Hand-over after Tuesday's visit to the pool brand.

They sell only online and want a corded, tracked robot that cleans the pool floor, for owners who now vacuum by hand. Their returns are mostly leaks, jammed pumps and corners cracked in transit. They plan 20,000 a year and aim at 140 euros ex works, without cable and supply.

**In the pool**
- Clean 70 m² in two hours, moving at least 16 m³/h of water.
- Hold 2 litres of debris, 1 kg wet. It must not fall back out when the robot stops.
- Work at 3 m depth, in chlorinated or salt water up to 35 °C, under full sun. Electrics to IP68.
- Settle right way up when lowered in.

**In the user's hands**
- At most 490 mm wide, 440 mm long and 290 mm high, and 8.5 kg dry without cable.
- A handle must take 200 N, straight up or with the robot hanging from one hand.
- Let its water out within 30 s at the pool edge.
- Empty it without tools and without turning it over. Owners have no toolkit at the pool, yet must be able to clear a jammed pump.
- No 12 mm test finger may reach the pump through the water outlet.
- Packed, it must survive a 0.8 m drop.

**Already chosen**
- The poolside supply gives 24 V DC and 144 W continuous.
- The floating cable's plug screws into a two-pole panel socket with an M16 shank. Its boot is 28 mm across, with a groove that leaves a 10 mm neck. People will haul the robot in by this cable.

The maker is a mid-sized appliance firm with moulding, a toolroom, machining, presses, assembly and leak testing. Its regular suppliers cover castings, extrusions, sheet metal, turned parts, tube, rubber, foam, textiles, motors, electronics and plating.

## Design

## What the pool and the user ask

- **Coverage.** Two sponges of 127 mm sweep 254 mm. One pass over 70 m² is 70 / 0.254 = 276 m. At 14.5 m/min that takes 19 min, so two hours allow about six passes.
- **Water.** 16 m³/h is 4.4 l/s.
- **Depth.** 3 m puts 0.03 N/mm² on anything sealed.
- **Lifting.** 200 N on one handle is the robot full of water.
- **Drop.** 0.8 m stopped in 20 mm of padding is 40 g on average. A 1.05 kg pump motor then pulls with about 410 N, and with about twice that at the peak if the padding is springy.

## Keep the water in and the motors dry

| Question | Chosen | Alternative | Why it loses |
|---|---|---|---|
| Shell | Flooded, with one small dry case | Sealed hull | Half the 44-litre envelope displaces 22 kg, so a 7.5 kg robot floats |
| Debris | Two baskets, lifted out from above | Bag underneath | The user must turn the robot over |
| Pump place | Middle, a basket on each side | One large basket, pump at the other end | The jet presses down one roller pair only |
| Drive | Two gearmotors, tracks link front and rear | Four gearmotors | Eight drive-shaft lip seals instead of four, and more cost |
| Motor place | Across the middle, gears to one wheel | Inside the rollers | Each motor needs its own dry housing and a lead through the axle |

The robot is 438 mm wide, 395 mm long and 255 mm high. The length is set by the sponges. The dry case and its hood displace about 2.25 litres.

## From floor to basket to jet

Water enters two slots 12 mm above the floor. It rises through a chimney in each basket, about 121 x 20 mm inside. At 16 m³/h that gives 2.2 l/s / 2,480 mm² = 0.9 m/s. The flow lifts a hinged flap on the chimney, which falls shut when the pump stops. The chimney stands at least 29 mm above the basket floor, so dirt settles beside it. Each basket holds about 1.25 litres below its deck.

The water then passes a microfibre cloth into the middle of the body. The cloth is welded to the upstream face of a ribbed grid, so suction presses it on. A foam loop under each lid is squeezed from 5 to 3.5 mm and closes the way round the filter.

The end walls lean 29° over the rollers, and the baskets slide out along that slope. A push in the finger recess frees the lid, and two detents hold it open at 100°.

A 64 mm propeller runs with about 1 mm of tip clearance. Its 55 mm pitch at 2,800 rpm advances 2.6 m/s. The ring that its blades sweep needs 4.44 l/s / 3,040 mm² = 1.46 m/s, which leaves 43 % for slip. The 65 mm outlet has 16 spokes, and the largest round probe that fits between them is about 9 mm. A coin turns the lock that frees the outlet cover, and then the screw that holds the propeller.

## Two motors for four rollers

Each gearmotor gives 1.3 N m at 83 rpm. Gears of 17, 28, 28 and 29 teeth turn the roller at 83 x 17/29 = 49 rpm, which is 14.5 m/min on a 95 mm sponge.

Roller torque is 1.3 x 29/17 = 2.2 N m a side. That makes 93 N of push for both sides before losses. Full dry weight plus 8 N of jet (4.4 kg/s x 1.9 m/s between the spokes), at a friction coefficient of 1, could resist with only 82 N, and under water much less.

Tooth force is 1.3 / 0.017 = 76 N, and 176 N at the 3 N m peak. On 6.7 mm of shared face at module 2 (form factor 0.35) the peak bends a tooth at about 38 MPa, against acetal's yield of about 65. Rated load gives 16 MPa, and the teeth's life in warm pool water is to be tested.

The pinion runs on a spigot of the side plate. At rated load the drive shaft therefore carries torque only, and the motor unit may sit 0.5 mm off line. The shaft turns in two 688 bearings behind two lip seals.

The sponges carry the robot. The track lugs hang 7 mm above a flat floor, lower than the hull, so the track meets a ridge before the hull does. The track is moulded 1.2 % short and stretched onto fixed centres, which saves a tensioner.

## One case, three motors, little heat to spare

The two 76.5 mm gearmotors lie end to end, and with their shafts they set the case's length of 217 mm. The pump motor stands above them and reaches up into the hood.

Current is 4.1 + 2 x 0.9 + 0.05 for the board = 5.95 A, or 143 W. The pump motor loses 22 W through an aluminium flange whose neck stands in the pumped water. Each gearmotor loses 10 W through an aluminium bracket lying on the case floor.

Case walls are 3 mm. A side wall 79 mm high sees 0.03 x 79² / (2 x 3²) = 10 MPa at 3 m. A 3 mm cord seals the cover.

Plugs on the board differ in pitch or poles, so none can be swapped. The gearmotors' leads are 300 mm long, so they can be plugged with the cover lying beside the case. A steel fork grips the groove in the cable's boot and keeps a pull off the socket.

## What 20,000 a year buys

| Pieces | Material | Process and what it asks |
|---|---|---|
| Tub, bridge, outlet cover, side covers, handles, recess liners, trim | ASA, for sun | Injection moulded, walls mostly 2.5 mm with draft; side slides form the tub's posts |
| Lid window, rim, panel | PC | Moulded, then welded |
| Baskets, filter frames and grids, roller cores, bumpers | PP | Moulded; bumper hooks formed through windows |
| Motor case and cover, side plates, duct, propeller | PP-GF30 | Moulded; bearing seats bored afterwards |
| Wheels, gears, guide rollers, centre supports, latches, intake flaps, coin lock | Acetal | Moulded |
| Tracks | TPU | Moulded as endless loops |
| Sponges, floats, lid seals | Foam | Foamed in shut moulds |
| Drain flaps | EPDM | Pressed |
| Filter cloth | Microfibre fabric | Die-cut |
| Axles, idler sleeves; drive shafts | 316 steel | Sawn; turned and ground |
| Motor brackets, pump plate, cable anchor | 5052 aluminium, galvanised steel, 316 steel | Stamped |
| Pump flange | 6061 aluminium | Turned, hard anodised |
| Control board | FR4 | Reflow soldered; through-hole headers soldered afterwards |

Motors, bearings, lip seals, O-rings, socket, connectors, pins and screws are bought.

## Building it and opening it again

The motor unit is built and air-tested on its own, then screwed into the tub from below. Axles, rollers, gears, wheels and tracks follow, then side plates, side covers and bumpers. Baskets drop in, and the bridge with its lids and handle pockets closes the top. The outlet cover and its lock go on last. A track is reached by taking off that side's two bumpers, which hide the cover's screws, then its side cover and side plate.

## Check against the brief

Four changes named below, a stronger handle, a cut-off for the pump, a stiffer seat for the pinions and tauter tracks, are not yet in the model that follows, and its release waits for all of them.

- **70 m² in two hours:** to be tested. Six passes are available, but there is no encoder. The sponges leave 16 mm between them and 84 mm beside each wall.
- **16 m³/h:** to be tested.
- **2 litres:** met by volume, 2.5 litres below the decks. Most of that lies above the flaps, so the flow with full baskets is to be tested. **1 kg wet:** to be tested.
- **Dirt stays in:** to be tested. The joint at the basket floor may open an estimated 0.2 to 0.7 mm under suction. If dirt passes there, the filter frame needs more than its one screw along the floor.
- **3 m, IP68, 35 °C:** to be tested. Estimates are 70 °C at the pump motor and 80 °C at the gearmotors. Lip seals are wear parts.
- **Salt, chlorine and sun:** to be tested.
- **Settles upright:** to be tested. Two foam floats sit high in the body.
- **Size:** met, 438 x 395 x 255 mm against 490 x 440 x 290.
- **8.5 kg:** to be tested. The budget is 7.5 kg.
- **200 N on a handle:** missed by its margin, and the strength is to be tested. The estimate is 26 MPa against ASA's 42. A factor of 1.6 is thin for a plastic handle with 20 kg hanging from it. The section that sees this stress needs a quarter more section modulus, for 21 MPa and a factor of 2, which adds some weight. Still to be worked out is whether that section lies in the grip bar or in the tub's 2.6 mm cheek to which the bar is screwed, and where it can grow without narrowing the room for the hand.
- **Drains in 30 s:** to be tested. Two valves open 940 mm² in all.
- **Emptying without tools or turning over:** met.
- **Pump cleared without a toolkit:** missed for want of a cut-off, and the clearing itself is to be tested. A coin opens the outlet. It also takes the propeller off, because the screw has a 14 mm head with a 2 mm slot, where a hex socket would need a key. Fingers also reach a propeller that may still be powered, from above with the cover open and from below with a basket out, so a cut-off must keep the pump from running in both cases, and it has to be tested. Still to be worked out is how the dry case senses both baskets and the outlet cover, which lies about 50 mm above its hood, and how the pump stays off if a sensor fails.
- **12 mm finger:** met, 9 mm.
- **0.8 m drop:** to be tested. Bumpers stand about 4 mm proud of the side covers and can be replaced.
- **24 V, 144 W:** met by the sum; the real draw is to be tested. At their full rated load the motors would take all 144 W, which leaves nothing for the board. It therefore throttles the pump from 4.2 to 4.1 A, which costs a little flow: 4.1 + 2 x 0.9 + 0.05 = 5.95 A, or 143 W. If the gearmotors pull harder, it throttles the pump further and holds the total at 6 A. Starting everything at once could draw 10 A, so the gearmotors start one after the other, and the pump last.
- **Cable plug:** met at the socket. The 28 mm boot passes a 30 mm hole, 1 mm clear all round, and that fit is to be tested. A 28 mm hole would leave no play, and the motor unit that holds the boot may sit 0.5 mm off line. At 0.02 bar of suction the gap lets in about 0.6 x 91 mm² x 2 m/s = 0.11 l/s past the filters, 2.5 % of the flow. **Hauling by the cable:** to be tested.
- **20,000 a year:** not shown. Most pieces come from moulds and dies, but cycle times, cavities and assembly time must still be worked out, for 80,000 track wheels a year among others.
- **140 euros:** not costed. A priced parts list, with tooling and assembly, has to settle it before release. Two brushed gearmotors, one wheel design for all four corners, fixed track centres and a stamped pump plate serve it.

Two weaknesses stay open in the drive. The pinion's spigot gives an estimated 0.3 mm at rated load and 0.6 mm at peak. The peak takes up all 0.6 mm of the hub's clearance in the tub, so the side plate must be stiffened round the spigot. Each track run is pretensioned to only about 16 N, while a side's whole rated torque on the far roller pulls 2.2 / 0.035 = 63 N. The slack run then goes loose. To stay taut it needs about 63 / 2 = 32 N, so the track must be moulded about 2.4 % short, with an allowance for creep, or be given a tensioner. After that, tooth jump must be tested.

design.py (build123d, millimetres) builds the pieces and their assembly, and ends with product, the parts list, where each made piece names the folder of its shop programs. Its other words: bodies: what moves as one, the first standing still; joins: how the copies of a body hold; joints: a tree, each at 0 in the pose drawn; stops: copies that meet at the end of a range; couples: gears, screws, belts and cables; followers: pushed along until they touch; rolls: how it runs on the floor; cables: drawn only; order: each copy with the way it comes from, and how far; show: about six seconds of the product at work; along: threaded on before the wire is fixed; limbs: a latch, tab or flap that bends as part of its piece; carries: the load of its use; yearly: how many are made in a year; spec: the ratings, loads, sizes and flows of such a product; drives: what moves each axis; tools: tool points with their payload. Part 1 of 3:

FILE: design.py
"""Corded, tracked pool floor cleaner. x runs along the rollers, y is travel (the front is -y), z is up."""
import math
from functools import cache

from build123d import *


# ---- Skin
WALL, DRAFT = 2.5, 0.55
DOME_TOP, DOME_RX, DOME_RY = 256, 410, 192  # one crown runs over bridge, handles and lids
PLAN_Z, PLAN_X, PLAN_Y, PLAN_R = 150, 176.5, 176.5, 38  # the body's plan at the height PLAN_Z
SIDE_LEAN, END_LEAN, SIDE_BOW, END_BOW, BOW_SPAN = 0.14, 0.33, 17, 7.5, 170
BELT_TOP, BELT_DROPS = 194, (7, 12, 31, 20)  # the line between grey and blue; it falls with x2, y2, y4 and x2 y2
SEAM, LID_PLAY = 0.5, 0.1
SHELF = [(0, 146), (40, 144.5), (72, 141), (92, 137.3), (121, 127.5), (146, 112), (161, 104), (190, 93)]  # y, z of the flare's underside
# Place along the plan (0 to 1 side, 1 to 2 corner, 2 to 3 end), edge radius, width of the blue band
BAR_ROWS = [(0, 3, 11), (0.2, 3, 11.5), (0.4, 3, 12.5), (0.6, 3.2, 13.5), (0.78, 3.5, 15)]
RIM_ROWS = [(0.6, 3.3, 13.5), (0.75, 3.3, 14.8), (0.9, 3.3, 16), (1.05, 3.5, 17), (1.3, 4.5, 18), (1.55, 7, 19), (1.8, 10, 19.5),
            (2.03, 12, 19.5), (2.2, 13, 19.5), (2.45, 13, 19.5), (2.72, 13, 19.5), (3, 13, 19.5)]
BAR_END, BAR_END_Z, BAR_TOE, BAR_FOOT = 95, 186, (101, 170), 174.2  # the round seam between grip bar and lid rim

# ---- Tub
FLOOR_Z, HULL_X, HULL_Y, KNEE_Z = 12, 144.8, 99, 62
BASKET_TILT = 29  # the end walls lean over the rollers, and the baskets lift out along them
WELL = [(145.6, 56), (160, 72), (160, 90.2)]  # plan of the wall behind each grip bar, at the height WELL_TOP
WELL_WALL, CHEEK_T, WELL_TOP, BRACE_X, WELL_RAMP, LINER_T = 1.7, 2.6, 220, 171.2, 168, 2.2
WELL_MOUTH = [(48, 156), (90, 180)]
LINER_SCREW, LINER_FOOT = (160, 18), (145, 149)
FINGER_X, FINGER_Z, FINGER_TOP = 45, 125, 153
INTAKE_X, INTAKE_Y = (-8, 122), (67.5, 87.5)
DRAIN_AT, DRAIN_D = (-62, 72), 42
GUIDE_RIB, FRAME_LEAD = (133.5, 88, 84), (8, 15)  # x, y and z to which the ribs beside a basket reach, and the lead-in at its lower corners

# ---- Bridge, outlet and handles
BRIDGE_X, BRIDGE_Y, BRIDGE_WALL, LEDGE, LAP = 118, 55, 3, 4.2, 1.2
EDGE = [(BRIDGE_X, BRIDGE_Y), (127, 57), (168, 86)]  # the lid's upper edge runs on along the handle
TRIM_X, TRIM_Y, TRIM_STEP, TRIM_T = 115, (37.5, 52), 40.5, 1.4
TRIM_PEGS, TRIM_PEG_Y = (-100, -66, -20, 20, 66, 100), 44
OUTLET_X, OUTLET_END, OUTLET_Y, OUTLET_R = 57, 63, 37.5, 8  # the cover runs from -OUTLET_X to OUTLET_END
PUMP_X, GRILLE_D, GRILLE_Z, SPOKES, GRILLE_HUB = 5, 65, 244, 16, 21
CABLE_X, CABLE_D, CABLE_DISH, CABLE_Z = -61, 30, 41, 248  # the cable's boot is 28 across
COIN_X, COIN_D, COIN_Z = 52.5, 17, 249.6
COIN_STEM, COIN_BEAD, COIN_WING, COIN_PIP = 5, 5.9, (7.6, 1.4, 1.6), 0.22
POCKET, POCKET_Z = [(137.5, 0), (139.5, 45), (180, 76)], 190
POCKET_SCREW, BRIDGE_SCREW, BRIDGE_FOOT, BAR_SCREWS = (150.5, 33), (101, 23), 218, [(77, 195), (83.5, 185.5)]
BAR_RIBS, BAR_BACK_T = (-68, -34, 0, 34, 68), 2
FLOAT_X, FLOAT_Y, FLOAT_H = (83, 116.5), 38, 37

# ---- Lids and baskets
HINGE_X, HINGE_Y, HINGE_Z, LID_OPEN = 40, 61, 238, 100
PIN_D, HINGE_PIN_L, CROSS_PIN_L = 3, 24, 16
LUG_W, NOTCH_Y, HOOK_END = 6, 7, 8
# What holds a lid open: a cam on the window, and a pip on a leaf of the bridge, all in y and z from the hinge
CAM_X, CAM = 16, [(-7.2, 6), (-7.2, 4.1), (-8.9, 4), (-9.9, 3.5), (-10.3, 2.6), (-9.9, 1.6), (-9, 1.1), (-2.5, 3.4), (-2.5, 5)]
DETENT, LEAF, DETENT_SWING = [(-2.7, -9.2), (-0.8, -11.3), (-5.4, -11.3), (-4.7, -9.2)], (-5.7, -0.1, -14.1, -11.2), 3.1
EDGE_DIMPLES = [(0, 4, 58.5, 61), (81, 6.5, 58.5, 61), (111, 5, 56, 62)]  # along the window's hinge edge: x, half the width, and from y to y
PANEL = [(65, 170), (52, 132)]
VENT_Y = 77
LATCH_Y, LATCH_Z, LATCH_T, LATCH_SCREW, LATCH_SWING, CATCH_Y, CATCH_Z = 163.5, 122, 1.5, (30, 153), 6, 167, 155.4
LATCH_STOP = (44, 151)  # x and z of the ribs that end its travel
BACK_Y, BASKET_X, BASKET_Z, DECK_Z, BASKET_WALL = 67, 125, 58, 165, 2
RIM = [(133, BACK_Y), (133.1, 71), (154.4, 85.5), (155, 121), (133, 146), (60, 160)]  # plan of the wall round the deck, and of the seal over it
RIM_T, RIM_DEPTH, GASKET_W, GASKET_T = 2.4, 8.5, 5, 5  # the rim ends so far under the crown, and squeezes the seal by 30 %
DECK_OPENING, DECK_SLOT, FRAME_X, FRAME_DROP, MESH_T = (121, 129), (102, 137.5, 7), 133, (9, 14.5), 0.5
CHEEK_DISC = (113, 189.5, 26)  # y, z and diameter of the round recess in each cheek
FRAME_RIB_X, FRAME_RIB_Z, FRAME_RIB, GRIP_BOX = 60, (120, 179), 7, (31, 80, 186, 222)
GRID_Y, GRID_TOP, GRID_EDGE, GRID_RIBS, MESH_X = BACK_Y - 2 * WALL, 226, 123, (7.5, 18), 126
FRAME_SCREWS = [*((s * 128.5, z) for s in (1, -1) for z in (76, 113, 156)), (-20, 55.2)]
FLAP_X, FLAP_Y, FLAP_Z, FLAP_DROOP, FLAP_OPEN = (INTAKE_X[0], INTAKE_X[1] - 6), BACK_Y + 2.3, 97, 15, 70

# ---- Rollers, tracks and gears
AXLE_Y, AXLE_Z, AXLE_D, AXLE_X = 150, 47.5, 8, 191.5
AXLE_TAP, AXLE_DRILL = 10, 12
SPONGE_D, SPONGE_BORE, SPONGE_X = 95, 52, (8, 135)
CORE_D, CORE_RIB_D, CORE_RIBS, FLANGE_D, CORE_END = 48.4, 56.6, 10, 71, 148.2
DOG_L, WHEEL_LAND = 9, (168, 171)  # a wheel's bore is narrowest under the middle of the track
TRACK_X, TRACK_T, TRACK_LUGS, LUG_H, LUG_R, TRACK_TOOTH, WHEEL_GROOVES = (160.5, 178.5), 3, 54, 3.6, 2.2, 2.1, 29
TRACK_R = 35.2  # of the track's neutral line on a wheel
TRACK_SINK = 1.5  # the track is made 1.2 % short, and so drawn this far into its wheels; stretched on, each run pulls 16 N
GUIDE, GUIDE_D, GUIDE_SEAT, GUIDE_END = (84, 84), 26, 158.7, 181  # two guide rollers lift the upper run to the cover's slot
MODULE, BACKLASH, GEAR_X, PINION_TEETH, IDLER_TEETH, WHEEL_TEETH = 2, 0.4, (149.7, 157.7), 17, 28, 29
DRIVE_Z, OUTER_IDLER_Z, POST_D, POST_SEAT, POST_END, SLEEVE_D, PLATE_X = 53, 44, 10, GEAR_X[0] - 0.3, 162, 12, 184.5
WEB_W, WEB_END, WEB_HOLLOW, WEB_HOLLOW_W = 11.2, 160, (6, 37), 7.1  # the side plate's web, which runs from the pinion's axis to the inner idler's
SUPPORT_SCREW, SUPPORT_Z = (12, 137), 108
WET_PLAY, LEAD_IN = 0.3, 0.7

# ---- Side covers and bumpers
COVER_X, COVER_FACE, COVER_CROWN = (140, 183, 216), (214, 72), 150
# y, z on the ridge, and how far the shoulder falls from there to the outer face
COVER_ROWS = [(0, 144.3, 33), (40, 142.7, 32.5), (72, 139.3, 31), (96, 134.5, 27), (121, 125.6, 19), (146, 111, 8), (160, 103.5, 5), (175, 96, 3.5),
              (186, 85, 2), (189.5, 70, 1.5), (188.5, 54, 1.5), (182.5, 38.5, 2.5), (170, 30, 4), (140, 29, 5), (110, 30.5, 5), (78, 32, 5), (40, 32, 5), (0, 32, 5)]
SCOOP_X, SCOOP_Y, SCOOP_Z, SLOT = 174.5, (70, 96), 109, (184.5, 73, 123.5)
SEAT_X, BUMPER_X, BUMPER_WALL = 201, 220, 2.2
BUMPER_ROWS = [(102, 36, 1), (102, 47, 1), (106, 55.5, 1), (114, 59, 1), (119, 89, 1), (112, 96, 1), (115, 114, 5), (122, 117, 10), (144, 108.5, 10), (176, 94.5, 6),
               (187, 84, 3), (188.5, 63, 3), (182, 40, 3), (171, 32.5, 4), (135, 32, 4)]
BUMPER_FIELD = [(95, 102), (126, 102), (179, 83), (192, 83), (192, 43), (173, 40), (118, 39), (95, 47)]
HOOKS = [(130, 73, -1), (177, 75, 1), (172, 51, 1)]  # y, z, and the way that the barb points
COVER_SCREWS = [(146, 78), (130, 50)]

# ---- Sealed motor unit
CASE_X, CASE_Y, CASE_Z, CASE_WALL, CASE_R = 108.5, 38.6, (26, 108), 3, 12
CASE_FLANGE, GROOVE, CORD = (123.5, 53.5, 22), (111.6, 41.7, 15), 3
CASE_SCREWS = [(28, 48.5), (84, 48.5), (118, 20)]
CASE_FOOT, FOOT_Z = (97, 25), 17
SHAFT_D, SEAL_D, SEAL_W, BEARING_X, SHAFT_X, PINION_X, PINION_HUB = 8, 16, 5, 108.5, (91, 140), 131, 14
CROSS_PIN_X, CROSS_PIN_HOLE = (96, 134.5), 2.98  # in the gearmotor's shaft, and in the drive shaft
SHAFT_HEAD, SHAFT_HEAD_D, SHAFT_COLLAR_D, SHAFT_RELIEF, COUPLING_D, COUPLING_L, COUPLING_SLOT = 105, 15, 10, (1.1, 7.6), 8.8, 11.5, (3.5, 6.8)
SEAL_END, SEAT_D, SEAT_LEAD, SHOULDER_D = BEARING_X + 4 * SEAL_W + 1, SEAL_D - 0.04, 0.5, 13
GEARMOTOR_X, GEARMOTOR_D, GEARMOTOR_L, GEARMOTOR_PCD, GEARMOTOR_BOSS, GEARHEAD = 86, 36, 76.5, 28, 18, 36
BRACKET_T, BRACKET_Z, BRACKET_TOP, BRACKET_TAIL, BRACKET_W, BRACKET_CLIP, BRACKET_SCREWS = 2, CASE_Z[0] + CASE_WALL, 72, 14, 62, 3, [(69, 25), (25, 25)]
HOOD_X, HOOD_Y, HOOD_Z = (-82, PUMP_X + 37), 37, 192
PUMP_D, PUMP_L, PUMP_Z, PUMP_PCD, PUMP_BOSS, PLATE_T, PLATE_SCREW, PLATE_CORNER = 57, 90, 174, 38, 22, 2, 24.5, 6
DISC_D, DISC_T, NECK_D, NECK_BORE, NECK_TOP, COLLAR_Z = 48, 5, 28, 10, 208, 184.5  # the pump flange, and the cover's collar round it
PLATE_Z, PLATE_HOLE, PUMP_SEAL_Z, SEAL_LEAD, SPIGOT_SEAT = PUMP_Z + DISC_T, NECK_D + 0.5, NECK_TOP - 2 * SEAL_W - 1, (0.3, 1), (PUMP_BOSS + 0.05, 2.5)
NECK_RING, NECK_RING_Z, NECK_GROOVE, SOCKET_RING, RING_CORD = 24.5, 189, (24.9, 2.65), 18, 2
SOCKET_D, SOCKET_FLATS, SOCKET_GROOVE = 16, 15, 1.5
ANCHOR_Z, ANCHOR_T, ANCHOR_X, ANCHOR_Y, ANCHOR_CORNER, ANCHOR_SLOT, ANCHOR_SCREW = 222, 2.5, (-12, 19), 23, 3, 10.5, (9, 17)  # about the cable's axis
PROP_D, PROP_Z, PROP_PITCH, BLADES, BLADE_SWEEP, PUMP_SHAFT_END = 64, 213, 55, 4, 72, 227
PROP_TOP, PUMP_FLAT = PUMP_SHAFT_END + 2, 3.2
DUCT_Z, DUCT_SCREW = (208, GRILLE_Z - 0.5), 22
BOARD_X, BOARD_SIZE, BOARD_Z, BOARD_HOLE, BOARD_T = 70, (66, 62), 99, (26, 26), 1.6
# Connectors on the board: pin 1 in board coordinates, pitch and poles, so that no two plugs are alike; then the pin holes by pitch
HEADERS = {"J1": (-24, 11, 3.96, 2), "J2": (-28, -11, 3.96, 3), "J3": (22, 15, 2.5, 2), "J4": (22, -12, 2.5, 3)}
PIN_HOLE = {3.96: 1.7, 2.5: 1}
PUMP_TAG, GEARMOTOR_TAG, SOCKET_PIN = (18, 7), (7, 10), (3, 18)

PILOT = {2.9: 2.3, 3.5: 2.8, 4.2: 3.3}  # cored holes for thread-forming screws
X, Y, Z = Vector(1, 0, 0), Vector(0, 1, 0), Vector(0, 0, 1)
LEAN = math.tan(math.radians(BASKET_TILT))


# ---- Outlines and simple bodies that several pieces share

def both(half):
    """Points mirrored about their first coordinate."""
    return [*half, *((-p[0], *p[1:]) for p in reversed(half) if p[0])]


def across(half):
    """Points mirrored about their second coordinate."""
    return [*half, *((p[0], -p[1]) for p in reversed(half) if p[1])]


def four(x, y):
    return [(x, y), (-x, y), (-x, -y), (x, -y)]


def span(x0, x1, y0, y1):
    return [(x0, y0), (x1, y0), (x1, y1), (x0, y1)]


def polar(r, degrees):
    return r * math.cos(math.radians(degrees)), r * math.sin(math.radians(degrees))


def inset(points, by):
    """A closed outline moved inward, by one distance or by one for each point."""
    points = [Vector(*p[:2]) for p in points]
    way = math.copysign(1, sum(a.cross(b).Z for a, b in zip(points, points[1:] + points[:1])))
    moved = []
    for k, p in enumerate(points):
        a, b = (p - points[k - 1]).normalized(), (points[(k + 1) % len(points)] - p).normalized()
        moved.append(p + Z.cross(a + b) * (way * (by[k] if isinstance(by, list) else by) / (1 + a.dot(b))))
    return [(p.X, p.Y) for p in moved]


def outline(axis, at, points, radius=0):
    """A closed wire square to an axis. Its points are (y, z), (x, z) or (x, y)."""
    spots = [Vector({"x": (at, u, v), "y": (u, at, v), "z": (u, v, at)}[axis]) for u, v in points]
    if not radius:
        return Wire.make_polygon(spots)
    corners = []
    for k, p in enumerate(spots):
        a, b = spots[k - 1] - p, spots[(k + 1) % len(spots)] - p
        half = math.radians(a.get_angle(b)) / 2
        leg = min(radius / math.tan(half), 0.48 * a.length, 0.48 * b.length)
        a, b = a.normalized(), b.normalized()
        corners.append((p + a * leg, p + (a + b).normalized() * (leg * (1 - math.sin(half)) / math.cos(half)), p + b * leg))
    return Wire([e for k, c in enumerate(corners) for e in (Edge.make_line(corners[k - 1][2], c[0]), Edge.make_three_point_arc(*c))])


def block(axis, start, end, points, draft=0.0, radius=0):
    """An outline drawn along an axis from start to end; draft narrows it toward the end."""
    first = outline(axis, start, points, radius)
    if not draft:
        return Solid.extrude(Face(first), {"x": X, "y": Y, "z": Z}[axis] * (end - start))
    by = abs(end - start) * math.tan(math.radians(draft))
    last = outline(axis, end, inset(points, by), radius and max(radius - by, 0.3))
    walls = [Face(Wire.make_polygon([a @ 0, a @ 1, b @ 1, b @ 0])) if a.geom_type == GeomType.LINE else Face.make_surface_from_curves(a, b) for a, b in zip(first.edges(), last.edges())]
    return Solid(Shell([Face(first), *walls, Face(last)]))


def peg(axis, start, end, at, d, draft=0.0):
    """A round boss or core pin along an axis, d across at its end and wider at its start by the draft."""
    u, v = at
    plane = Plane({"x": (start, u, v), "y": (u, start, v), "z": (u, v, start)}[axis], z_dir={"x": X, "y": Y, "z": Z}[axis] * (end - start))
    length = abs(end - start)
    return Solid.make_cone(d / 2 + length * math.tan(math.radians(draft)), d / 2, length, plane) if draft else Solid.make_cylinder(d / 2, length, plane)


def stud(axis, start, end, at, d, draft=0.0):
    """A peg with a lead-in at its end."""
    lead = end - math.copysign(LEAD_IN, end - start)
    return peg(axis, start, lead, at, d, draft) + peg(axis, lead, end, at, d - 2 * LEAD_IN, 45)


def mouthed(axis, mouth, floor, at, d, draft=0.0):
    """The room for a peg, with a lead-in at its mouth."""
    way = math.copysign(1, floor - mouth)
    return peg(axis, mouth - way, floor, at, d, draft) + peg(axis, mouth - 0.1 * way, mouth + (LEAD_IN + 0.1) * way, at, d - 0.2, 45)


def pilot(axis, mouth, tip, at, screw):
    """The cored hole for a thread-forming screw, narrowing from its mouth."""
    start = mouth - math.copysign(0.5, tip - mouth)
    return peg(axis, start, tip, at, round(PILOT[screw] - abs(tip - mouth) * math.tan(math.radians(DRAFT)), 2), DRAFT)


def fork(axis, start, end, at, d, way, length):
    """A round seat that opens, a little wider, toward the angle `way`."""
    spot = lambda along, aside: Vector(at) + Vector(polar(along, way)) + Vector(polar(aside, way + 90))
    points = [spot(0, d / 2), spot(-d / 2, 0), spot(0, -d / 2), spot(length, -d / 2 - length / 40), spot(length, d / 2 + length / 40)]
    corners = [Vector({"x": (start, p.X, p.Y), "y": (p.X, start, p.Y), "z": (p.X, p.Y, start)}[axis]) for p in points]
    seat = Wire([Edge.make_three_point_arc(*corners[:3]), *Wire.make_polygon([*corners[2:], corners[0]], close=False).edges()])
    return Solid.extrude(Face(seat), {"x": X, "y": Y, "z": Z}[axis] * (end - start))


def turned(profile):
    """A profile of (radius, z) revolved about z."""
    return Solid.revolve(Face(outline("y", 0, profile)), 360, Axis.Z)


def twice(*solids):
    """Each solid, and its copy half a turn about z."""
    return [*solids, *(s.rotate(Axis.Z, 180) for s in solids)]


def around(count, solid, start=0):
    return [solid.rotate(Axis.Z, start + 360 * k / count) for k in range(count)]


def pair(*solids):
    """Each solid, and its mirror image in x."""
    return [*solids, *(s.mirror(Plane.YZ) for s in solids)]


def dome(x, y, depth=0.0):
    return DOME_TOP - depth - x * x / (2 * (DOME_RX - depth)) - y * y / (2 * (DOME_RY - depth))


def belt(x, y):
    u, v = (x / BOW_SPAN) ** 2, (y / BOW_SPAN) ** 2
    return BELT_TOP - sum(drop * term for drop, term in zip(BELT_DROPS, (u, v, v * v, u * v)))


@cache
def under_belt():
    net = [[Vector(x, y, belt(x, y)) for x in range(-200, 201, 25)] for y in range(-200, 201, 20)]
    return Solid.extrude(Face.make_surface_from_array_of_points(net, tol=0.01, min_deg=3, max_deg=5), Z * -250)


@cache
def under_dome(depth=0.0):
    """All that lies so far under the crown."""
    reach = 200
    sag_x, sag_y = dome(0, 0, depth) - dome(reach, 0, depth), dome(0, 0, depth) - dome(0, reach, depth)
    net = [[(i * reach, j * reach, DOME_TOP - depth + (-sag_x if i else sag_x) + (-sag_y if j else sag_y)) for i in (-1, 0, 1)] for j in (-1, 0, 1)]
    return Solid.extrude(Face.make_bezier_surface(net), Z * -300)


def plan(t, z, inward=0.0):
    """A point of the body's bowed, leaning outline: t runs 0 to 1 along the side, to 2 round the corner, to 3 in the middle of the end."""
    if t < 0 or t > 3:
        p = plan(-t if t < 0 else 6 - t, z, inward)
        return Vector(p.X, -p.Y, z) if t < 0 else Vector(-p.X, p.Y, z)
    a, b, r = PLAN_X + SIDE_LEAN * (z - PLAN_Z) - inward, PLAN_Y + END_LEAN * (z - PLAN_Z) - inward, PLAN_R - inward
    du, dv = polar(r, 90 * min(max(t - 1, 0), 1))
    u, v = (a - r) * min(3 - t, 1) + du, (b - r) * min(t, 1) + dv
    return Vector(u - SIDE_BOW * (v / BOW_SPAN) ** 2 * u / a, v - END_BOW * (u / BOW_SPAN) ** 2 * v / b, z)


@cache
def flare(inward=0.0):
    """The body's leaning wall as a solid."""
    def ring(z):
        quarter = [plan(t, z, inward) for t in (0, 0.3, 0.6, 0.82, 1, 1.25, 1.5, 1.75, 2, 2.18, 2.4, 2.7, 3)]
        half = both([(p.X, p.Y) for p in quarter[:-1]] + [(0, quarter[-1].Y)])
        return Wire([Edge.make_spline([(x, y, z) for x, y in across(half)], periodic=True, parameters=steps)])
    gaps = [42, 42, 30, 25, 15, 15, 15, 15, 25, 30, 42, 42]
    gaps = (gaps + gaps[::-1]) * 2
    steps = [float(sum(gaps[:k])) for k in range(len(gaps) + 1)]
    return Solid.make_loft([ring(5), ring(225)], ruled=True)


class Band:
    """A section through the blue band, square to the body's outline: s runs outward, z up."""

    def __init__(self, t, radius, width):
        self.foot, self.radius = plan(t, PLAN_Z), radius
        self.out = (plan(t + 0.001, PLAN_Z) - plan(t - 0.001, PLAN_Z)).cross(Z).normalized()
        self.lean = (plan(t, PLAN_Z + 1) - self.foot).dot(self.out)
        self.edge = self.meet(dome)[0] - width

    def spot(self, s, z):
        return self.foot + self.out * s + Z * (z - PLAN_Z)

    def on(self, surface, s, lift=0.0):
        p = self.spot(s, 0)
        return s, surface(p.X, p.Y) + lift

    def meet(self, surface, wall=0.0, lift=0.0):
        """Where the leaning wall meets a surface."""
        s, z = 0, PLAN_Z
        for _ in range(30):
            s, z = self.on(surface, self.lean * (z - PLAN_Z) - wall * math.hypot(1, self.lean), lift)
        return s, z

    def shoulder(self, wall, edge):
        """From the wall, round the edge radius and along the crown to s = edge."""
        radius, top = max(self.radius - wall, 0.8), lambda x, y: dome(x, y, wall)
        centre = Vector(self.meet(lambda x, y: dome(x, y, wall + radius), wall + radius))
        first = Vector(1, -self.lean).normalized()
        last = Vector(self.on(top, centre.X)[1] - self.on(top, centre.X + 1)[1], 1).normalized()
        arc = [tuple(centre + way.normalized() * radius)[:2] for way in (first, first + last, last)]
        return [arc[0], (arc[1], arc[2]), (self.on(top, (arc[2][0] + edge) / 2), self.on(top, edge))]

    def wire(self, *runs):
        """A closed wire from runs of steps; a step is a point, or the middle and end of an arc."""
        steps = [step for run in runs for step in run]
        ends = [self.spot(*(step[1] if isinstance(step[0], tuple) else step)) for step in steps]
        return Wire([Edge.make_three_point_arc(ends[k - 1], self.spot(*step[0]), ends[k]) if isinstance(step[0], tuple) else Edge.make_line(ends[k - 1], ends[k])
                     for k, step in enumerate(steps)])

    def inner(self, out=0.0):
        p = self.spot(self.edge + out, 0)
        return p.X, p.Y


def backward(run):
    start, (corner, tangent), (middle, end) = run
    return [end, (middle, tangent), (corner, start)]


def bar_bands():
    return [Band(-t, r, w) for t, r, w in BAR_ROWS[:0:-1]] + [Band(*row) for row in BAR_ROWS]


def rim_bands():
    return [Band(*row) for row in RIM_ROWS] + [Band(6 - t, r, w) for t, r, w in RIM_ROWS[-2::-1]]


def inside_bar(gap):
    """All that lies inboard of the two grip bars, by a gap; it narrows upward by the draft."""
    def ring(z):
        edge = [Vector(*b.inner(-gap - 0.011 * (z - 205)), z) for b in bar_bands()]
        back = [Vector(-p.X, p.Y, p.Z) for p in edge[::-1]]
        steps = [float(k) for k in range(len(edge))]
        return Wire([Edge.make_spline(edge, parameters=steps), Edge.make_line(edge[-1], back[0]), Edge.make_spline(back, parameters=steps), Edge.make_line(back[-1], edge[0])])
    return Solid.make_loft([ring(120), ring(270)], ruled=True)


def inside_rim(out):
    """All that lies within the lid rim's inner edge, moved out so far; it narrows upward by the draft."""
    def ring(z):
        edge = [Vector(*b.inner(out - 0.011 * (z - 185)), z) for b in rim_bands()]
        steps = [sum(math.dist(a.inner(), b.inner()) for a, b in zip(bands[:k], bands[1:k + 1])) for k in range(len(bands))]
        corners = [edge[-1], Vector(edge[-1].X, 0, z), Vector(edge[0].X, 0, z), edge[0]]
        return Wire([Edge.make_spline(edge, parameters=[float(k) for k in steps]), *Wire.make_polygon(corners, close=False).edges()])
    bands = rim_bands()
    return Solid.make_loft([ring(120), ring(270)], ruled=True)


def beyond_bar(gap):
    """All that lies past the round seam at the +y end of the +x grip bar."""
    def seam(x, y):
        top, toe = Vector(x, y + gap + 2, 210), Vector(x, y + gap + BAR_TOE[0] - BAR_END, BAR_TOE[1])
        corners = [toe, Vector(x, toe.Y, 120), Vector(x, 200, 120), Vector(x, 200, 210), top]
        return Wire([Edge.make_three_point_arc(top, (x, y + gap, BAR_END_Z + 12), toe), *Wire.make_polygon(corners, close=False).edges()])
    return Solid.make_loft([seam(150, BAR_END + 4), seam(195, BAR_END - 5)], ruled=True)


def gear(teeth, z):
    """The outline of an involute spur gear of 20 degrees, with a tooth on +x."""
    pitch = MODULE * teeth / 2
    base, root, tip = pitch * math.cos(math.radians(20)), pitch - 1.25 * MODULE, pitch + MODULE
    involute = lambda r: math.degrees(math.tan(a := math.acos(min(base / r, 1))) - a)
    half = lambda r: math.degrees((math.pi * MODULE - BACKLASH) / (4 * pitch)) + involute(pitch) - involute(r)
    radii = [root + (tip - root) * k / 5 for k in range(6)]
    edges = []
    for k in range(teeth):
        at = lambda r, angle: Vector(*polar(r, 360 * k / teeth + angle), z)
        edges += [Edge.make_spline([at(r, -half(r)) for r in radii]), Edge.make_three_point_arc(at(tip, -half(tip)), at(tip, 0), at(tip, half(tip))),
                  Edge.make_spline([at(r, half(r)) for r in radii[::-1]]),
                  Edge.make_three_point_arc(at(root, half(root)), at(root, 180 / teeth), at(root, 360 / teeth - half(root)))]
    return Face(Wire(edges))


def idler_centres():
    """y and z of the inner and the outer idler: each lies at its centre distance from both neighbours."""
    reach = MODULE * (WHEEL_TEETH + IDLER_TEETH) / 2
    outer = Vector(AXLE_Y - math.sqrt(reach ** 2 - (AXLE_Z - OUTER_IDLER_Z) ** 2), OUTER_IDLER_Z)
    line, a, b = outer - Vector(0, DRIVE_Z), MODULE * (PINION_TEETH + IDLER_TEETH) / 2, MODULE * IDLER_TEETH
    angle = math.atan2(line.Y, line.X) + math.acos((a * a + line.length ** 2 - b * b) / (2 * a * line.length))
    return [(a * math.cos(angle), DRIVE_Z + a * math.sin(angle)), (outer.X, outer.Y)]


IDLERS = idler_centres()
POSTS, GUIDES = [*IDLERS, (-IDLERS[1][0], IDLERS[1][1])], both([GUIDE])


def track_path():
    """The neutral line about the axles' height, from the middle of the upper run: (length, start, heading, radius) of each straight and arc."""
    small, large = GUIDE_D / 2 + TRACK_TOOTH - 0.2 + TRACK_T / 2 - TRACK_SINK, TRACK_R - TRACK_SINK
    line = Vector(AXLE_Y - GUIDE[0], AXLE_Z - GUIDE[1])
    fall = -math.atan2(line.Y, line.X) - math.asin((large - small) / line.length)
    half = [(GUIDE[0], 0), (small * fall, small), (math.sqrt(line.length ** 2 - (large - small) ** 2), 0), (large * (math.pi - fall), large), (AXLE_Y, 0)]
    path, at, heading = [], Vector(0, GUIDE[1] - AXLE_Z + small), 0
    for length, radius in half + half[::-1]:
        path.append((length, at, heading, radius))
        at, heading = travel(path[-1], length)
    return path


def travel(run, s):
    """Place and heading so far along one straight or arc of the track."""
    _, at, heading, radius = run
    if not radius:
        return at + Vector(polar(s, heading)), heading
    turned_to = heading - math.degrees(s / radius)
    return at + Vector(polar(radius, heading - 90)) + Vector(polar(radius, turned_to + 90)), turned_to


TRACK_PATH = track_path()
TRACK_PITCH = sum(run[0] for run in TRACK_PATH) / (2 * TRACK_LUGS)


def on_track(s, out=0.0):
    """A point so far along the track, and so far outside its neutral line."""
    s %= 2 * TRACK_LUGS * TRACK_PITCH
    for run in TRACK_PATH:
        if s <= run[0] + 1e-9:
            at, heading = travel(run, s)
            return at + Vector(polar(out, heading + 90))
        s -= run[0]


# ---- Tub and what is screwed to it

def hull(inward):
    """The narrow lower body between the rollers, and the flare's underside above it."""
    side = [(HULL_Y, FLOOR_Z), (HULL_Y + 1.3, KNEE_Z), (HULL_Y + 1.3 + LEAN * (165 - KNEE_Z), 165)]
    front = [(HULL_X, FLOOR_Z), (HULL_X + 2, 165)]
    box = block("x", -160, 160, inset(both(side), inward), radius=7 - inward) & block("y", -170, 170, inset(both(front), inward))

    def shelf(x, rise):
        line = [Vector(x, y, z + rise) for y, z in inset([(-y, z) for y, z in SHELF[:0:-1]] + SHELF + [(200, 220), (-200, 220)], inward)]
        return Wire([Edge.make_spline(line[:-2]), *Wire.make_polygon([*line[-3:], line[0]], close=False).edges()])

    # over the tracks the underside rises outward, as draft for the side cores
    return box + Solid.make_loft([shelf(-200, 0.6), shelf(-135, 0), shelf(135, 0), shelf(200, 0.6)] if not inward else [shelf(-200, 0), shelf(200, 0)], ruled=True)


def trough(x, sill, drop=0.0):
    """A section through the hand recess."""
    (near, _), (far, top) = WELL_MOUTH
    return outline("x", x, inset(both([(near, sill), (far, top), (far, 220)]), -drop), 14 + drop)


def well_face(gap=0.0):
    """Plan of the well wall's outer face, moved out by a gap."""
    (x0, y0), (x1, y1), (_, end) = WELL
    return [(x0 + WELL_WALL + gap, y0 - 0.4 * (WELL_WALL + gap)), (x1 + CHEEK_T + gap, y1 - 0.4 * (CHEEK_T + gap)), (x1 + CHEEK_T + gap, end)]


def cheek_faces(z):
    """x of the two faces of the cheek that a grip bar is screwed to."""
    draft = (WELL_TOP - z) * math.tan(math.radians(0.5))
    return WELL[-1][0] - draft, WELL[-1][0] + CHEEK_T + draft


def under_basket(lift=0.0):
    """All that lies under the basket's drafted floor."""
    return block("x", -140, 140, [(BACK_Y - 10, 0), (BACK_Y - 10, BASKET_Z - 0.1 + lift), (BACK_Y + 40, BASKET_Z + 0.4 + lift), (BACK_Y + 40, 0)])


@cache
def tub_shell():
    """The tub without what the two side cores form."""
    end = WELL[-1][1]
    past_pocket = [*((x, y - 4) for x, y in EDGE[1:]), (185, EDGE[-1][1] - 4), (185, 110), (EDGE[1][0], 110)]
    within = flare(1) & hull(1)
    with BuildPart() as tub:
        add(flare() & hull(0))
        add(under_belt(), mode=Mode.INTERSECT)
        add(flare(WALL + 0.1) & hull(WALL), mode=Mode.SUBTRACT)
        add(twice(Solid.extrude(Face(trough(164, WELL_MOUTH[0][1])), X * 30)), mode=Mode.SUBTRACT)
        # The wall behind each hand recess rises to the pocket's skin and the window, so that the pump draws no water over it.
        # Each end is a cheek for the grip bar, braced by a web that reaches into the bar. The bosses take the pocket and the liner.
        with BuildPart(mode=Mode.PRIVATE) as well:
            add(block("z", WELL_TOP, 125, across(WELL + well_face()[::-1]), -0.5))
            add([block("z", WELL_TOP, 125, span(WELL[-1][0] + 1, BRACE_X, s * (end - 1.8), s * end), -0.5) for s in (1, -1)])
            add([block("z", 174.7, 125, span(BRACE_X - 1, 185, s * (end - 1.9), s * (end + 0.1)), -0.5) for s in (1, -1)])
            add(under_dome(WALL + 0.3), mode=Mode.INTERSECT)
            add([block("z", 180, 230, [(x, s * y) for x, y in past_pocket]) - under_dome(2 * WALL + 0.3) for s in (1, -1)], mode=Mode.SUBTRACT)
            add(block("z", 250, POCKET_Z - 0.1, inset(across(POCKET), -WALL - 0.3), 1.5), mode=Mode.SUBTRACT)
            add([peg("z", 125, POCKET_Z, at, 7.2, 0.5) for at in across([POCKET_SCREW])])
            add(within, mode=Mode.INTERSECT)
            add([peg("z", *LINER_FOOT, at, 9) for at in across([LINER_SCREW])])
        add(twice(*well.solids()))
        add([peg("z", 130, POCKET_Z - 13, at, 4, DRAFT) + pilot("z", POCKET_Z, POCKET_Z - 14, at, 3.5) for at in four(*POCKET_SCREW)], mode=Mode.SUBTRACT)
        add([peg("z", 140, 150, at, 3.2) for at in four(*LINER_SCREW)], mode=Mode.SUBTRACT)
        # finger notches, with the latches' bosses and stops behind them
        add(twice(block("y", 160, 190, both([(FINGER_X - 1, FINGER_Z), (FINGER_X + 4, 160)]), radius=4)), mode=Mode.SUBTRACT)
        add([peg("z", 100, LATCH_Z, at, 6.2, 1) & within for at in four(*LATCH_SCREW)])
        add([pilot("z", LATCH_Z, LATCH_Z - 10, at, 2.9) for at in four(*LATCH_SCREW)], mode=Mode.SUBTRACT)
        x, z = LATCH_STOP
        back = lambda z: LATCH_Y - LATCH_T - 0.01 - (z - FINGER_Z) * math.tan(math.radians(LATCH_SWING))
        stop = block("x", 40, 50, [(147, 100), (back(131) + 0.4, 100), (back(131), 131), (back(z), z), (147.6, z)]) & block("z", z + 1, 99, span(x - 1, x + 1, 140, 170), -DRAFT)
        add([rib & within for rib in twice(*pair(stop))])
        # intake throats, basket rests and guides
        slot = span(*INTAKE_X, *INTAKE_Y)
        rests = block("z", FLOOR_Z + 1, BASKET_Z + 1, inset(slot, -2.6), 0.6, 4), block("z", FLOOR_Z + 1, BASKET_Z + 1, span(-107, -104, 62, 90), 0.6)
        add(twice(*(rest & under_basket() for rest in rests)))
        add(twice(block("z", FLOOR_Z - 1, BASKET_Z + 1, inset(slot, -0.5), 0.6, 2)), mode=Mode.SUBTRACT)
        back, (face, front, top) = GRID_Y - 0.3, GUIDE_RIB
        guide = block("z", FLOOR_Z + 1, top, span(face - 0.6, face + 3.3, back - 2, front), DRAFT)
        guide &= block("y", 50, 100, [(face - 1, 0), (face - 1, top - 9), (face + 2, top), (face + 5, top), (face + 5, 0)])
        add(twice(*pair(block("z", FLOOR_Z + 1, 71, span(126, HULL_X - 0.5, back - 3, back), DRAFT), guide)))
        # drain openings
        vents = [peg("z", 0, 20, (DRAIN_AT[0] + u, DRAIN_AT[1] + v), 10) for u, v in (polar(12, 60 * k) for k in range(6))]
        add(twice(*vents, peg("z", 0, 20, DRAIN_AT, 5)), mode=Mode.SUBTRACT)
        # pads for the motor unit, and bosses for the centre supports
        add([peg("z", FLOOR_Z + 1, FOOT_Z, at, 13, 10) for at in four(*CASE_FOOT)])
        add([cut for at in four(*CASE_FOOT) for cut in (peg("z", 5, FOOT_Z - WALL, at, 8.6, 2), peg("z", 5, 30, at, 4.5))], mode=Mode.SUBTRACT)
        add([peg("z", 128, SUPPORT_Z, at, 6, 1) - within for at in four(*SUPPORT_SCREW)])
        add([pilot("z", SUPPORT_Z, SUPPORT_Z + 9, at, 2.9) for at in four(*SUPPORT_SCREW)], mode=Mode.SUBTRACT)
    return tub.part


def tub_posts():
    """On the +x side: posts for the idlers' sleeves, each with a thrust rib, for guide rollers and side plate, and a fin that guides the lower run."""
    post = lambda at, end: peg("x", 144.5, POST_SEAT, at, SLEEVE_D, 1) + stud("x", 145, end, at, POST_D - 0.1)
    return [*(post((y, z), POST_END - 0.3) + block("x", 144.6, POST_SEAT, span(y - 1, y + 1, z - 9, z + 9), 1) for y, z in IDLERS), post(POSTS[-1], POST_END),
            *(peg("x", 144.5, GUIDE_SEAT, at, 11.8, 0.6) + stud("x", 150, GUIDE_END, at, POST_D - 0.2, 0.55) for at in GUIDES),
            block("x", 144.4, TRACK_X[0] - 0.5, span(-1.5, 1.5, 13, 22), 1)]


def tub_side_holes():
    """On the +x side, as the side core's pins leave them."""
    return [*(pilot("x", POST_END, 141.5, at, 4.2) for at in POSTS), *(peg("x", GUIDE_END + 0.5, 141.5, at, PILOT[4.2] - 0.6, DRAFT) for at in GUIDES),
            peg("x", 140, 190, (0, DRIVE_Z), PINION_HUB + 1.2), *(peg("x", 158, 220, at, 3.9) for at in both(BAR_SCREWS))]


def make_tub():
    with BuildPart() as tub:
        add(tub_shell())
        add(twice(*tub_posts()))
        add(twice(*tub_side_holes()), mode=Mode.SUBTRACT)
    return tub.part


def make_well_liner():
    """The scooped floor of the hand recess."""
    sill = WELL_MOUTH[0][1]
    scoop = lambda drop: Solid.make_loft([trough(180, sill - 2.4, drop), trough(146, WELL_RAMP, drop)], ruled=True)
    *back, (x, _) = well_face(1)
    with BuildPart() as liner:
        add(block("z", 145, 185, across([*back, (x, 80), (179, 80)])) & flare(WALL + 0.5))
        add(scoop(0.3 + LINER_T), mode=Mode.INTERSECT)
        add([peg("z", 170, LINER_FOOT[1], at, 6.2, 1) for at in across([LINER_SCREW])])
        add(scoop(0.3), mode=Mode.SUBTRACT)
        add([fork("z", 145, 200, at, 8.6, 180, 10) for at in across([POCKET_SCREW])], mode=Mode.SUBTRACT)
        add([pilot("z", LINER_FOOT[1], LINER_FOOT[1] + 10.5, at, 2.9) for at in across([LINER_SCREW])], mode=Mode.SUBTRACT)
    return liner.part


def make_latch():
    """The back of the finger recess: a push on it draws its nose off the rim's catch. Its foot and wings close the recess against the tub's wall."""
    root = LATCH_Y - 1
    wing = [(root, FINGER_Z + 1), (LATCH_Y + 1.6, FINGER_Z + 1.2), (LATCH_Y + 10, 151.9), (root, 152.1)]
    nose = [(root, CATCH_Z + 0.12), (CATCH_Y + 2, CATCH_Z + 0.2), (CATCH_Y + 2, CATCH_Z + 0.7), (CATCH_Y + 0.5, CATCH_Z + 2.7), (root, CATCH_Z + 2.8)]
    with BuildPart() as latch:
        add(block("y", LATCH_Y - LATCH_T, LATCH_Y, span(-FINGER_X - 5, FINGER_X + 5, LATCH_Z - 0.3, CATCH_Z + 3)))
        add(block("y", root, LATCH_SCREW[1] - 4, span(-38, 38, LATCH_Z - 0.08, LATCH_Z + 2.28), 0.52))
        add(pair(block("x", 40, 55, wing) & block("y", root, 175, span(FINGER_X + 3.1, FINGER_X + 4.9, 110, 160), 1)))
        add(block("y", root, 170, span(-FINGER_X - 4, FINGER_X + 4, LATCH_Z + 0.6, FINGER_Z - 0.4), 1) & flare(WALL + 0.35))
        add(block("x", -55, 55, nose) & block("y", root, 175, span(-FINGER_X - 4, FINGER_X + 4, 140, 170), 1))
        add([fork("z", 110, 130, at, 3.2, -90, 8) for at in both([LATCH_SCREW])], mode=Mode.SUBTRACT)
    return latch.part


def make_drain_flap():
    """An umbrella valve: suction shuts it, and the water's weight opens it when the robot is lifted."""
    with BuildPart() as flap:
        add(turned([(0, -1.6), (DRAIN_D / 2 - 3, -1.6), (DRAIN_D / 2, -1), (DRAIN_D / 2, 0), (2.4, 0), (2.4, WALL), (3.2, WALL), (3.2, WALL + 0.8), (1.5, WALL + 4), (0, WALL + 4)]))
    return flap.part


def support_eye():
    return mouthed("x", 1.4, -3, (AXLE_Y, AXLE_Z), AXLE_D + 0.2)


def support_blank():
    """The centre support without the eye that its side core forms."""
    x, y = SUPPORT_SCREW
    with BuildPart() as support:
        add(block("z", SUPPORT_Z, AXLE_Z - 8, span(-1.9, 1.9, 120, 170), DRAFT))
        add(block("x", -5, 5, [(y - 6, SUPPORT_Z), (AXLE_Y - 9, AXLE_Z - 7), (AXLE_Y + 9, AXLE_Z - 7), (AXLE_Y + 10, AXLE_Z + 8), (y + 8, SUPPORT_Z)]), mode=Mode.INTERSECT)
        add(block("z", SUPPORT_Z - WALL, SUPPORT_Z, span(-x - 5, x + 5, y - 7, y + 7), radius=3))
        add([peg("z", 100, 120, at, 3.2) for at in both([SUPPORT_SCREW])], mode=Mode.SUBTRACT)
    return support.part


def make_centre_support():
    """Its eye holds the axle between the two roller halves."""
    with BuildPart() as support:
        add(support_blank())
        add(support_eye(), mode=Mode.SUBTRACT)
    return support.part


# ---- Bridge, outlet and handles

def trim_outline():
    return both([(TRIM_X, TRIM_Y[1]), (TRIM_X, TRIM_Y[0]), (OUTLET_X + 4, TRIM_Y[0]), (OUTLET_X - 2, TRIM_STEP)])


def lug():
    """The bridge's hinge lug; the end of the open lid's notch bears on its nose."""
    edge = dome(HINGE_X - LUG_W / 2, HINGE_Y + NOTCH_Y, WALL) - HINGE_Z
    nose = polar(NOTCH_Y, LID_OPEN)[0] + polar(edge, LID_OPEN + 90)[0]
    profile = [(-12, 7.4), (-8.6, 7.1), (-6.6, 7.7), (nose - 0.02, 7.7), (nose + 0.03, 3.7), (1.8, 3.5), (3.6, 1.2), (3.6, -1.5), (1.5, -3.8), (-12, -4.5)]
    hanger = block("z", HINGE_Z - 2, HINGE_Z + LEAF[2], span(30, HINGE_X + 0.9, BRIDGE_Y - 7, HINGE_Y + LEAF[1] + 0.2), DRAFT)
    return (block("x", 30, 55, [(HINGE_Y + u, HINGE_Z + v) for u, v in profile]) + hanger) & block("z", 246, 220, span(HINGE_X - LUG_W / 2, HINGE_X + LUG_W / 2, 40, 70), DRAFT)


def detent():
    """A leaf that runs in from the lug's hanger; the window's cam bends it down 1.1 as the lid comes up, and then rests behind its pip."""
    (y0, y1), (z0, z1), root = (HINGE_Y + u for u in LEAF[:2]), (HINGE_Z + v for v in LEAF[2:]), HINGE_X - LUG_W / 2
    pip = block("x", CAM_X - 1.8, CAM_X + 1.8, [(HINGE_Y + u, HINGE_Z + v) for u, v in DETENT])
    return block("z", z0, z1, span(CAM_X - 2, root + 1, y0, y1), DRAFT) + pip + block("z", z0, HINGE_Z + 3.5, span(root - 0.25, root + 2, y0, y1), DRAFT)


@cache
def bridge_shell():
    """The bridge without its detents, and without the holes that its side cores form."""
    opening = inset(span(-OUTLET_X, OUTLET_END, -OUTLET_Y, OUTLET_Y), -0.3)
    skirt = block("z", 260, 200, four(BRIDGE_X - 1, BRIDGE_Y - 5.3), 0.6) - block("z", 260, 199, four(130, BRIDGE_Y - 8.6), -0.6)
    hole, coin_floor = block("z", 230, 270, opening, radius=OUTLET_R + 0.3), COIN_Z - 2.3
    with BuildPart() as bridge:
        add(block("z", 200, 270, four(BRIDGE_X - 0.25, BRIDGE_Y)) & under_dome())
        with BuildPart(mode=Mode.SUBTRACT):
            add(under_dome(BRIDGE_WALL))
            add(skirt - under_dome(24), mode=Mode.SUBTRACT)
            add(block("z", 230, 260, inset(opening, -WALL), radius=OUTLET_R + 0.3 + WALL) - under_dome(LEDGE), mode=Mode.SUBTRACT)
            add(block("z", 260, coin_floor - 2.4, span(OUTLET_END - 2, OUTLET_END + 2.2, -16, 16)), mode=Mode.SUBTRACT)
            add([peg("z", 260, BRIDGE_FOOT, at, 7, 0.5) for at in four(*BRIDGE_SCREW)], mode=Mode.SUBTRACT)
            add(peg("z", 260, CABLE_Z - 2.2, (CABLE_X, 0), CABLE_DISH + 4.4, 1), mode=Mode.SUBTRACT)
        add(hole - (under_dome(WALL + 0.02) - block("z", 220, 280, four(70, OUTLET_Y - WALL))), mode=Mode.SUBTRACT)
        add([peg("z", 260, CABLE_Z, (CABLE_X, 0), CABLE_DISH, 3), peg("z", 230, 260, (CABLE_X, 0), CABLE_D)], mode=Mode.SUBTRACT)
        # each window's edge laps under a rebate
        add(twice(block("z", 220, 250, span(-125, 125, BRIDGE_Y - 2.3, 60), DRAFT) & under_dome(WALL - 0.2)), mode=Mode.SUBTRACT)
        # the coin lock's keep: a lug ends the quarter turn both ways, and a low pip holds a wing against it
        keep = coin_floor - 2.4
        add(block("z", keep, coin_floor - 0.1, span(COIN_X - 9.5, OUTLET_END + 1.5, -12, 12)))
        add(block("z", keep + 0.1, keep - 1.8, span(COIN_X - 7, COIN_X - 1, COIN_WING[1] + 0.1, 7)))
        add(peg("z", keep + 0.1, keep - COIN_PIP, (COIN_X - 6.6, -2.6), 0.6, 75))
        add(keyhole(COIN_BEAD + 0.5), mode=Mode.SUBTRACT)
        add(twice(block("z", 220, 270, inset(trim_outline(), -0.15), radius=2) - under_dome(TRIM_T)), mode=Mode.SUBTRACT)
        add(twice(*(peg("z", 220, 270, (x, TRIM_PEG_Y), 3) for x in TRIM_PEGS)), mode=Mode.SUBTRACT)
        add([pilot("z", BRIDGE_FOOT, dome(*at, 3.5), at, 3.5) for at in four(*BRIDGE_SCREW)], mode=Mode.SUBTRACT)
        add(twice(*pair(lug())))
    return bridge.part


def hinge_holes():
    return twice(*pair(peg("x", HINGE_X - LUG_W, HINGE_X + LUG_W, (HINGE_Y, HINGE_Z), PIN_D - 0.04)))


def make_bridge():
    with BuildPart() as bridge:
        add(bridge_shell())
        add(twice(*pair(detent())))
        add(hinge_holes(), mode=Mode.SUBTRACT)
    return bridge.part


def make_trim_strip():
    with BuildPart() as strip:
        add(block("z", 220, 270, trim_outline(), radius=2) & under_dome(-0.2))
        add(under_dome(TRIM_T).cut(*(peg("z", 270, dome(x, TRIM_PEG_Y, 4), (x, TRIM_PEG_Y), 2.7, DRAFT) for x in TRIM_PEGS)), mode=Mode.SUBTRACT)
    return strip.part


def keyhole(d):
    return peg("z", 235, 260, (COIN_X, 0), d) + block("z", 235, 260, span(COIN_X - COIN_WING[1] - 0.3, COIN_X + COIN_WING[1] + 0.3, -COIN_WING[0] - 0.4, COIN_WING[0] + 0.4))

def make_outlet_cover():
    spoke = block("z", GRILLE_Z, DOME_TOP, span(GRILLE_HUB / 2 - 1, GRILLE_D / 2 + 1, -0.85, 0.85), 0.7)
    hub = peg("z", GRILLE_Z, DOME_TOP, (0, 0), GRILLE_HUB, 0.7)
    grille = hub.fuse(*around(SPOKES, spoke)) & turned([(0, 240), (40, 240), (40, 251), (GRILLE_HUB / 2 + 1, 253.8), (0, 253.8)])
    with BuildPart() as cover:
        add(block("z", 230, 270, span(-OUTLET_X, OUTLET_END, -OUTLET_Y, OUTLET_Y), radius=OUTLET_R) & under_dome())
        with BuildPart(mode=Mode.SUBTRACT):
            add(under_dome(WALL))
            add([peg("z", 260, GRILLE_Z, (PUMP_X, 0), GRILLE_D + 4.4, 1), peg("z", 260, COIN_Z - 2.3, (COIN_X, 0), COIN_D + 2.4, 1),
                 peg("z", 260, CABLE_Z - 2.2, (CABLE_X, 0), CABLE_DISH + 4.4, 1)], mode=Mode.SUBTRACT)
        with Locations((PUMP_X, 0)):
            add(turned([(0, 240), (GRILLE_D / 2 - 0.2, 240), (GRILLE_D / 2, DOME_TOP - 3), (GRILLE_D / 2 + 2.5, DOME_TOP + 1), (0, DOME_TOP + 1)]), mode=Mode.SUBTRACT)
            add(grille)
            add([turned([(0, 251.5), (2.5, 251.5), (3, 250.5), (6.5, 250.5), (7.5, 256), (0, 256)]), peg("z", 240, 248.3, (0, 0), GRILLE_HUB - 4.4, 1)], mode=Mode.SUBTRACT)
        add([peg("z", 260, CABLE_Z, (CABLE_X, 0), CABLE_DISH, 3), peg("z", 230, 260, (CABLE_X, 0), CABLE_D)], mode=Mode.SUBTRACT)
        add([peg("z", 260, COIN_Z - 0.3, (COIN_X, 0), COIN_D + 0.4, 1), keyhole(COIN_STEM + 0.3)], mode=Mode.SUBTRACT)
        # slots beside the keyhole let its sides give, so that the lock's bead snaps through
        add([block("z", 240, COIN_Z, span(COIN_X + s * 3.9, COIN_X + s * 5, -6.8, 6.8)) for s in (1, -1)], mode=Mode.SUBTRACT)
        # two tongues that hook under the bridge
        for y in (24.5, -29.5):
            roof = dome(OUTLET_X + 3, y + 5 * (y > 0), LEDGE) - 0.05
            tongue = [(u - OUTLET_X, roof + v) for u, v in ((0, 3), (0, 0), (-3.5, 0), (-3.5, -1.8), (2, -2), (2.6, 3.3))]
            add(block("y", y - 1, y + 6, tongue) & block("z", 251, 240, span(-70, -40, y, y + 5), 1))
    return cover.part


def make_coin_lock():
    """A quarter turn brings its two wings under the bridge's keep, and a bead keeps it in the cover; z = 0 is the underside of its head."""
    grip, stem, (reach, half, thick) = 4.42, COIN_STEM / 2, COIN_WING
    with BuildPart() as lock:
        add(turned([(0, 3.1), (COIN_D / 2 - 0.6, 2.7), (COIN_D / 2, 2.1), (COIN_D / 2, 0.06), (stem, 0), (stem, -2.15), (COIN_BEAD / 2, -2.2), (COIN_BEAD / 2, -2.5), (stem, -3.8),
                    (stem, -grip - thick), (0, -grip - thick)]))
        add(block("z", -grip - thick, -grip, four(reach, half)))
        add(twice(block("y", 0, 10, span(-1, 1, 1.5, 5), -DRAFT)), mode=Mode.SUBTRACT)
        add(peg("z", -8, -1, (0, 0), 2.4), mode=Mode.SUBTRACT)
    return lock.part


def make_handle_pocket():
    edge = across([(BRIDGE_X - 0.2, BRIDGE_Y + 0.4), *((x, y + 0.3) for x, y in EDGE[1:]), (190, EDGE[-1][1])])
    cup = across(POCKET)
    with BuildPart() as pocket:
        add(block("z", POCKET_Z, 250, edge, 0.6) & inside_bar(SEAM) & under_dome())
        with BuildPart(mode=Mode.SUBTRACT):
            add(block("z", POCKET_Z - 1, 250, inset(edge, WALL), 0.6) & under_dome(WALL))
            add(block("z", POCKET_Z - 1, 250, span(BRIDGE_X + 3.5, 195, -95, 95), 0.6) & under_dome(2 * WALL))
            add(block("z", 250, POCKET_Z - 2, inset(cup, -WALL), 1.5, 6.5), mode=Mode.SUBTRACT)
        add(block("z", 250, POCKET_Z + WALL, cup, 1.5, 4), mode=Mode.SUBTRACT)
        add(block("z", 180, POCKET_Z + WALL + 1, across([(148, 16), (164, 44), (190, 44)]), radius=6), mode=Mode.SUBTRACT)
        add([peg("z", 180, 195, at, 3.9) for at in across([POCKET_SCREW])], mode=Mode.SUBTRACT)
        # the tab that carries the bridge and the float
        add(block("z", POCKET_Z, POCKET_Z + WALL, span(90, BRIDGE_X + 1, -FLOAT_Y, FLOAT_Y), radius=1))
        add([peg("z", POCKET_Z + 1, BRIDGE_FOOT, at, 12, 1) for at in across([BRIDGE_SCREW])])
        add([cut for at in across([BRIDGE_SCREW]) for cut in (peg("z", 180, BRIDGE_FOOT - 3, at, 7.6, 1), peg("z", 180, 230, at, 3.9))], mode=Mode.SUBTRACT)
    return pocket.part


def make_float():
    """Closed-cell foam high in the body, so that the robot lands on its tracks."""
    with BuildPart() as foam:
        add(block("z", POCKET_Z + WALL, POCKET_Z + WALL + FLOAT_H, span(*FLOAT_X, -FLOAT_Y, FLOAT_Y), 1, 5))
        add([peg("z", 185, 235, at, 11.2, 0.6) for at in across([BRIDGE_SCREW])], mode=Mode.SUBTRACT)
    return foam.part


@cache
def bar_hollow():
    return Solid.make_loft([b.wire([b.meet(belt, WALL, 4.3)], b.shoulder(WALL, b.edge - 3), [b.on(belt, b.edge - 3, 1.6)]) for b in bar_bands()])


def make_grip_bar():
    def outside(b):
        start, corner, top = b.shoulder(0, b.edge)
        wall = lambda drop, sink: (start[0] - b.lean * drop - sink, start[1] - drop)
        return b.wire([b.meet(belt, lift=SEAM), wall(2.2, 0), wall(1.7, 0.5), wall(1.2, 0), start, corner, top, b.on(belt, b.edge, SEAM)])

    end = WELL[-1][1]
    rib = lambda y: block("x", 190, 160, span(y - 1.3, y + 1.3, 160, 240), 1.2)
    with BuildPart() as bar:
        add(Solid.make_loft([outside(b) for b in bar_bands()]))
        # ribs to weld the back to, end walls that lap the tub's braces, and two bosses at each end
        with BuildPart(mode=Mode.SUBTRACT):
            add(bar_hollow())
            add([rib(y) - inside_bar(-0.2 - BAR_BACK_T) for y in BAR_RIBS] + [rib(s * (end + 1.7)) for s in (1, -1)], mode=Mode.SUBTRACT)
        add([peg("x", 182, cheek_faces(z - 3.5)[1], (y, z), 7, 1) & flare(1.5) for y, z in both(BAR_SCREWS)])
        add([pilot("x", cheek_faces(z - 3.5)[1], 174.5 + SIDE_LEAN * (z - BAR_END_Z), (y, z), 3.5) for y, z in both(BAR_SCREWS)], mode=Mode.SUBTRACT)
        add([block("x", 160, BRACE_X + 0.8, span(s * (end - 2.7), s * (end + 0.8), 170, 181), DRAFT) for s in (1, -1)], mode=Mode.SUBTRACT)
        add([beyond_bar(0), beyond_bar(0).mirror(Plane.XZ)], mode=Mode.SUBTRACT)
        add([block("x", 169.5, 180, [(s * 88, 199.6), (s * 95, 196.3), (s * 95, 205), (s * 88, 205)]) for s in (1, -1)], mode=Mode.SUBTRACT)
        add(block("z", 150, BAR_FOOT, span(150, 200, -120, 120)), mode=Mode.SUBTRACT)  # a flat for the gate
    return bar.part


def make_grip_back():
    """Welded into the grip bar: it makes a box of it, and is the smooth face that the fingers bear on."""
    with BuildPart() as back:
        add(bar_hollow() & inside_bar(-0.2 - BAR_BACK_T))
        add(block("x", 150, 200, span(BAR_RIBS[0] - 1, BAR_RIBS[-1] + 1, 160, 240)), mode=Mode.INTERSECT)
        add(inside_bar(-0.2), mode=Mode.SUBTRACT)
    return back.part
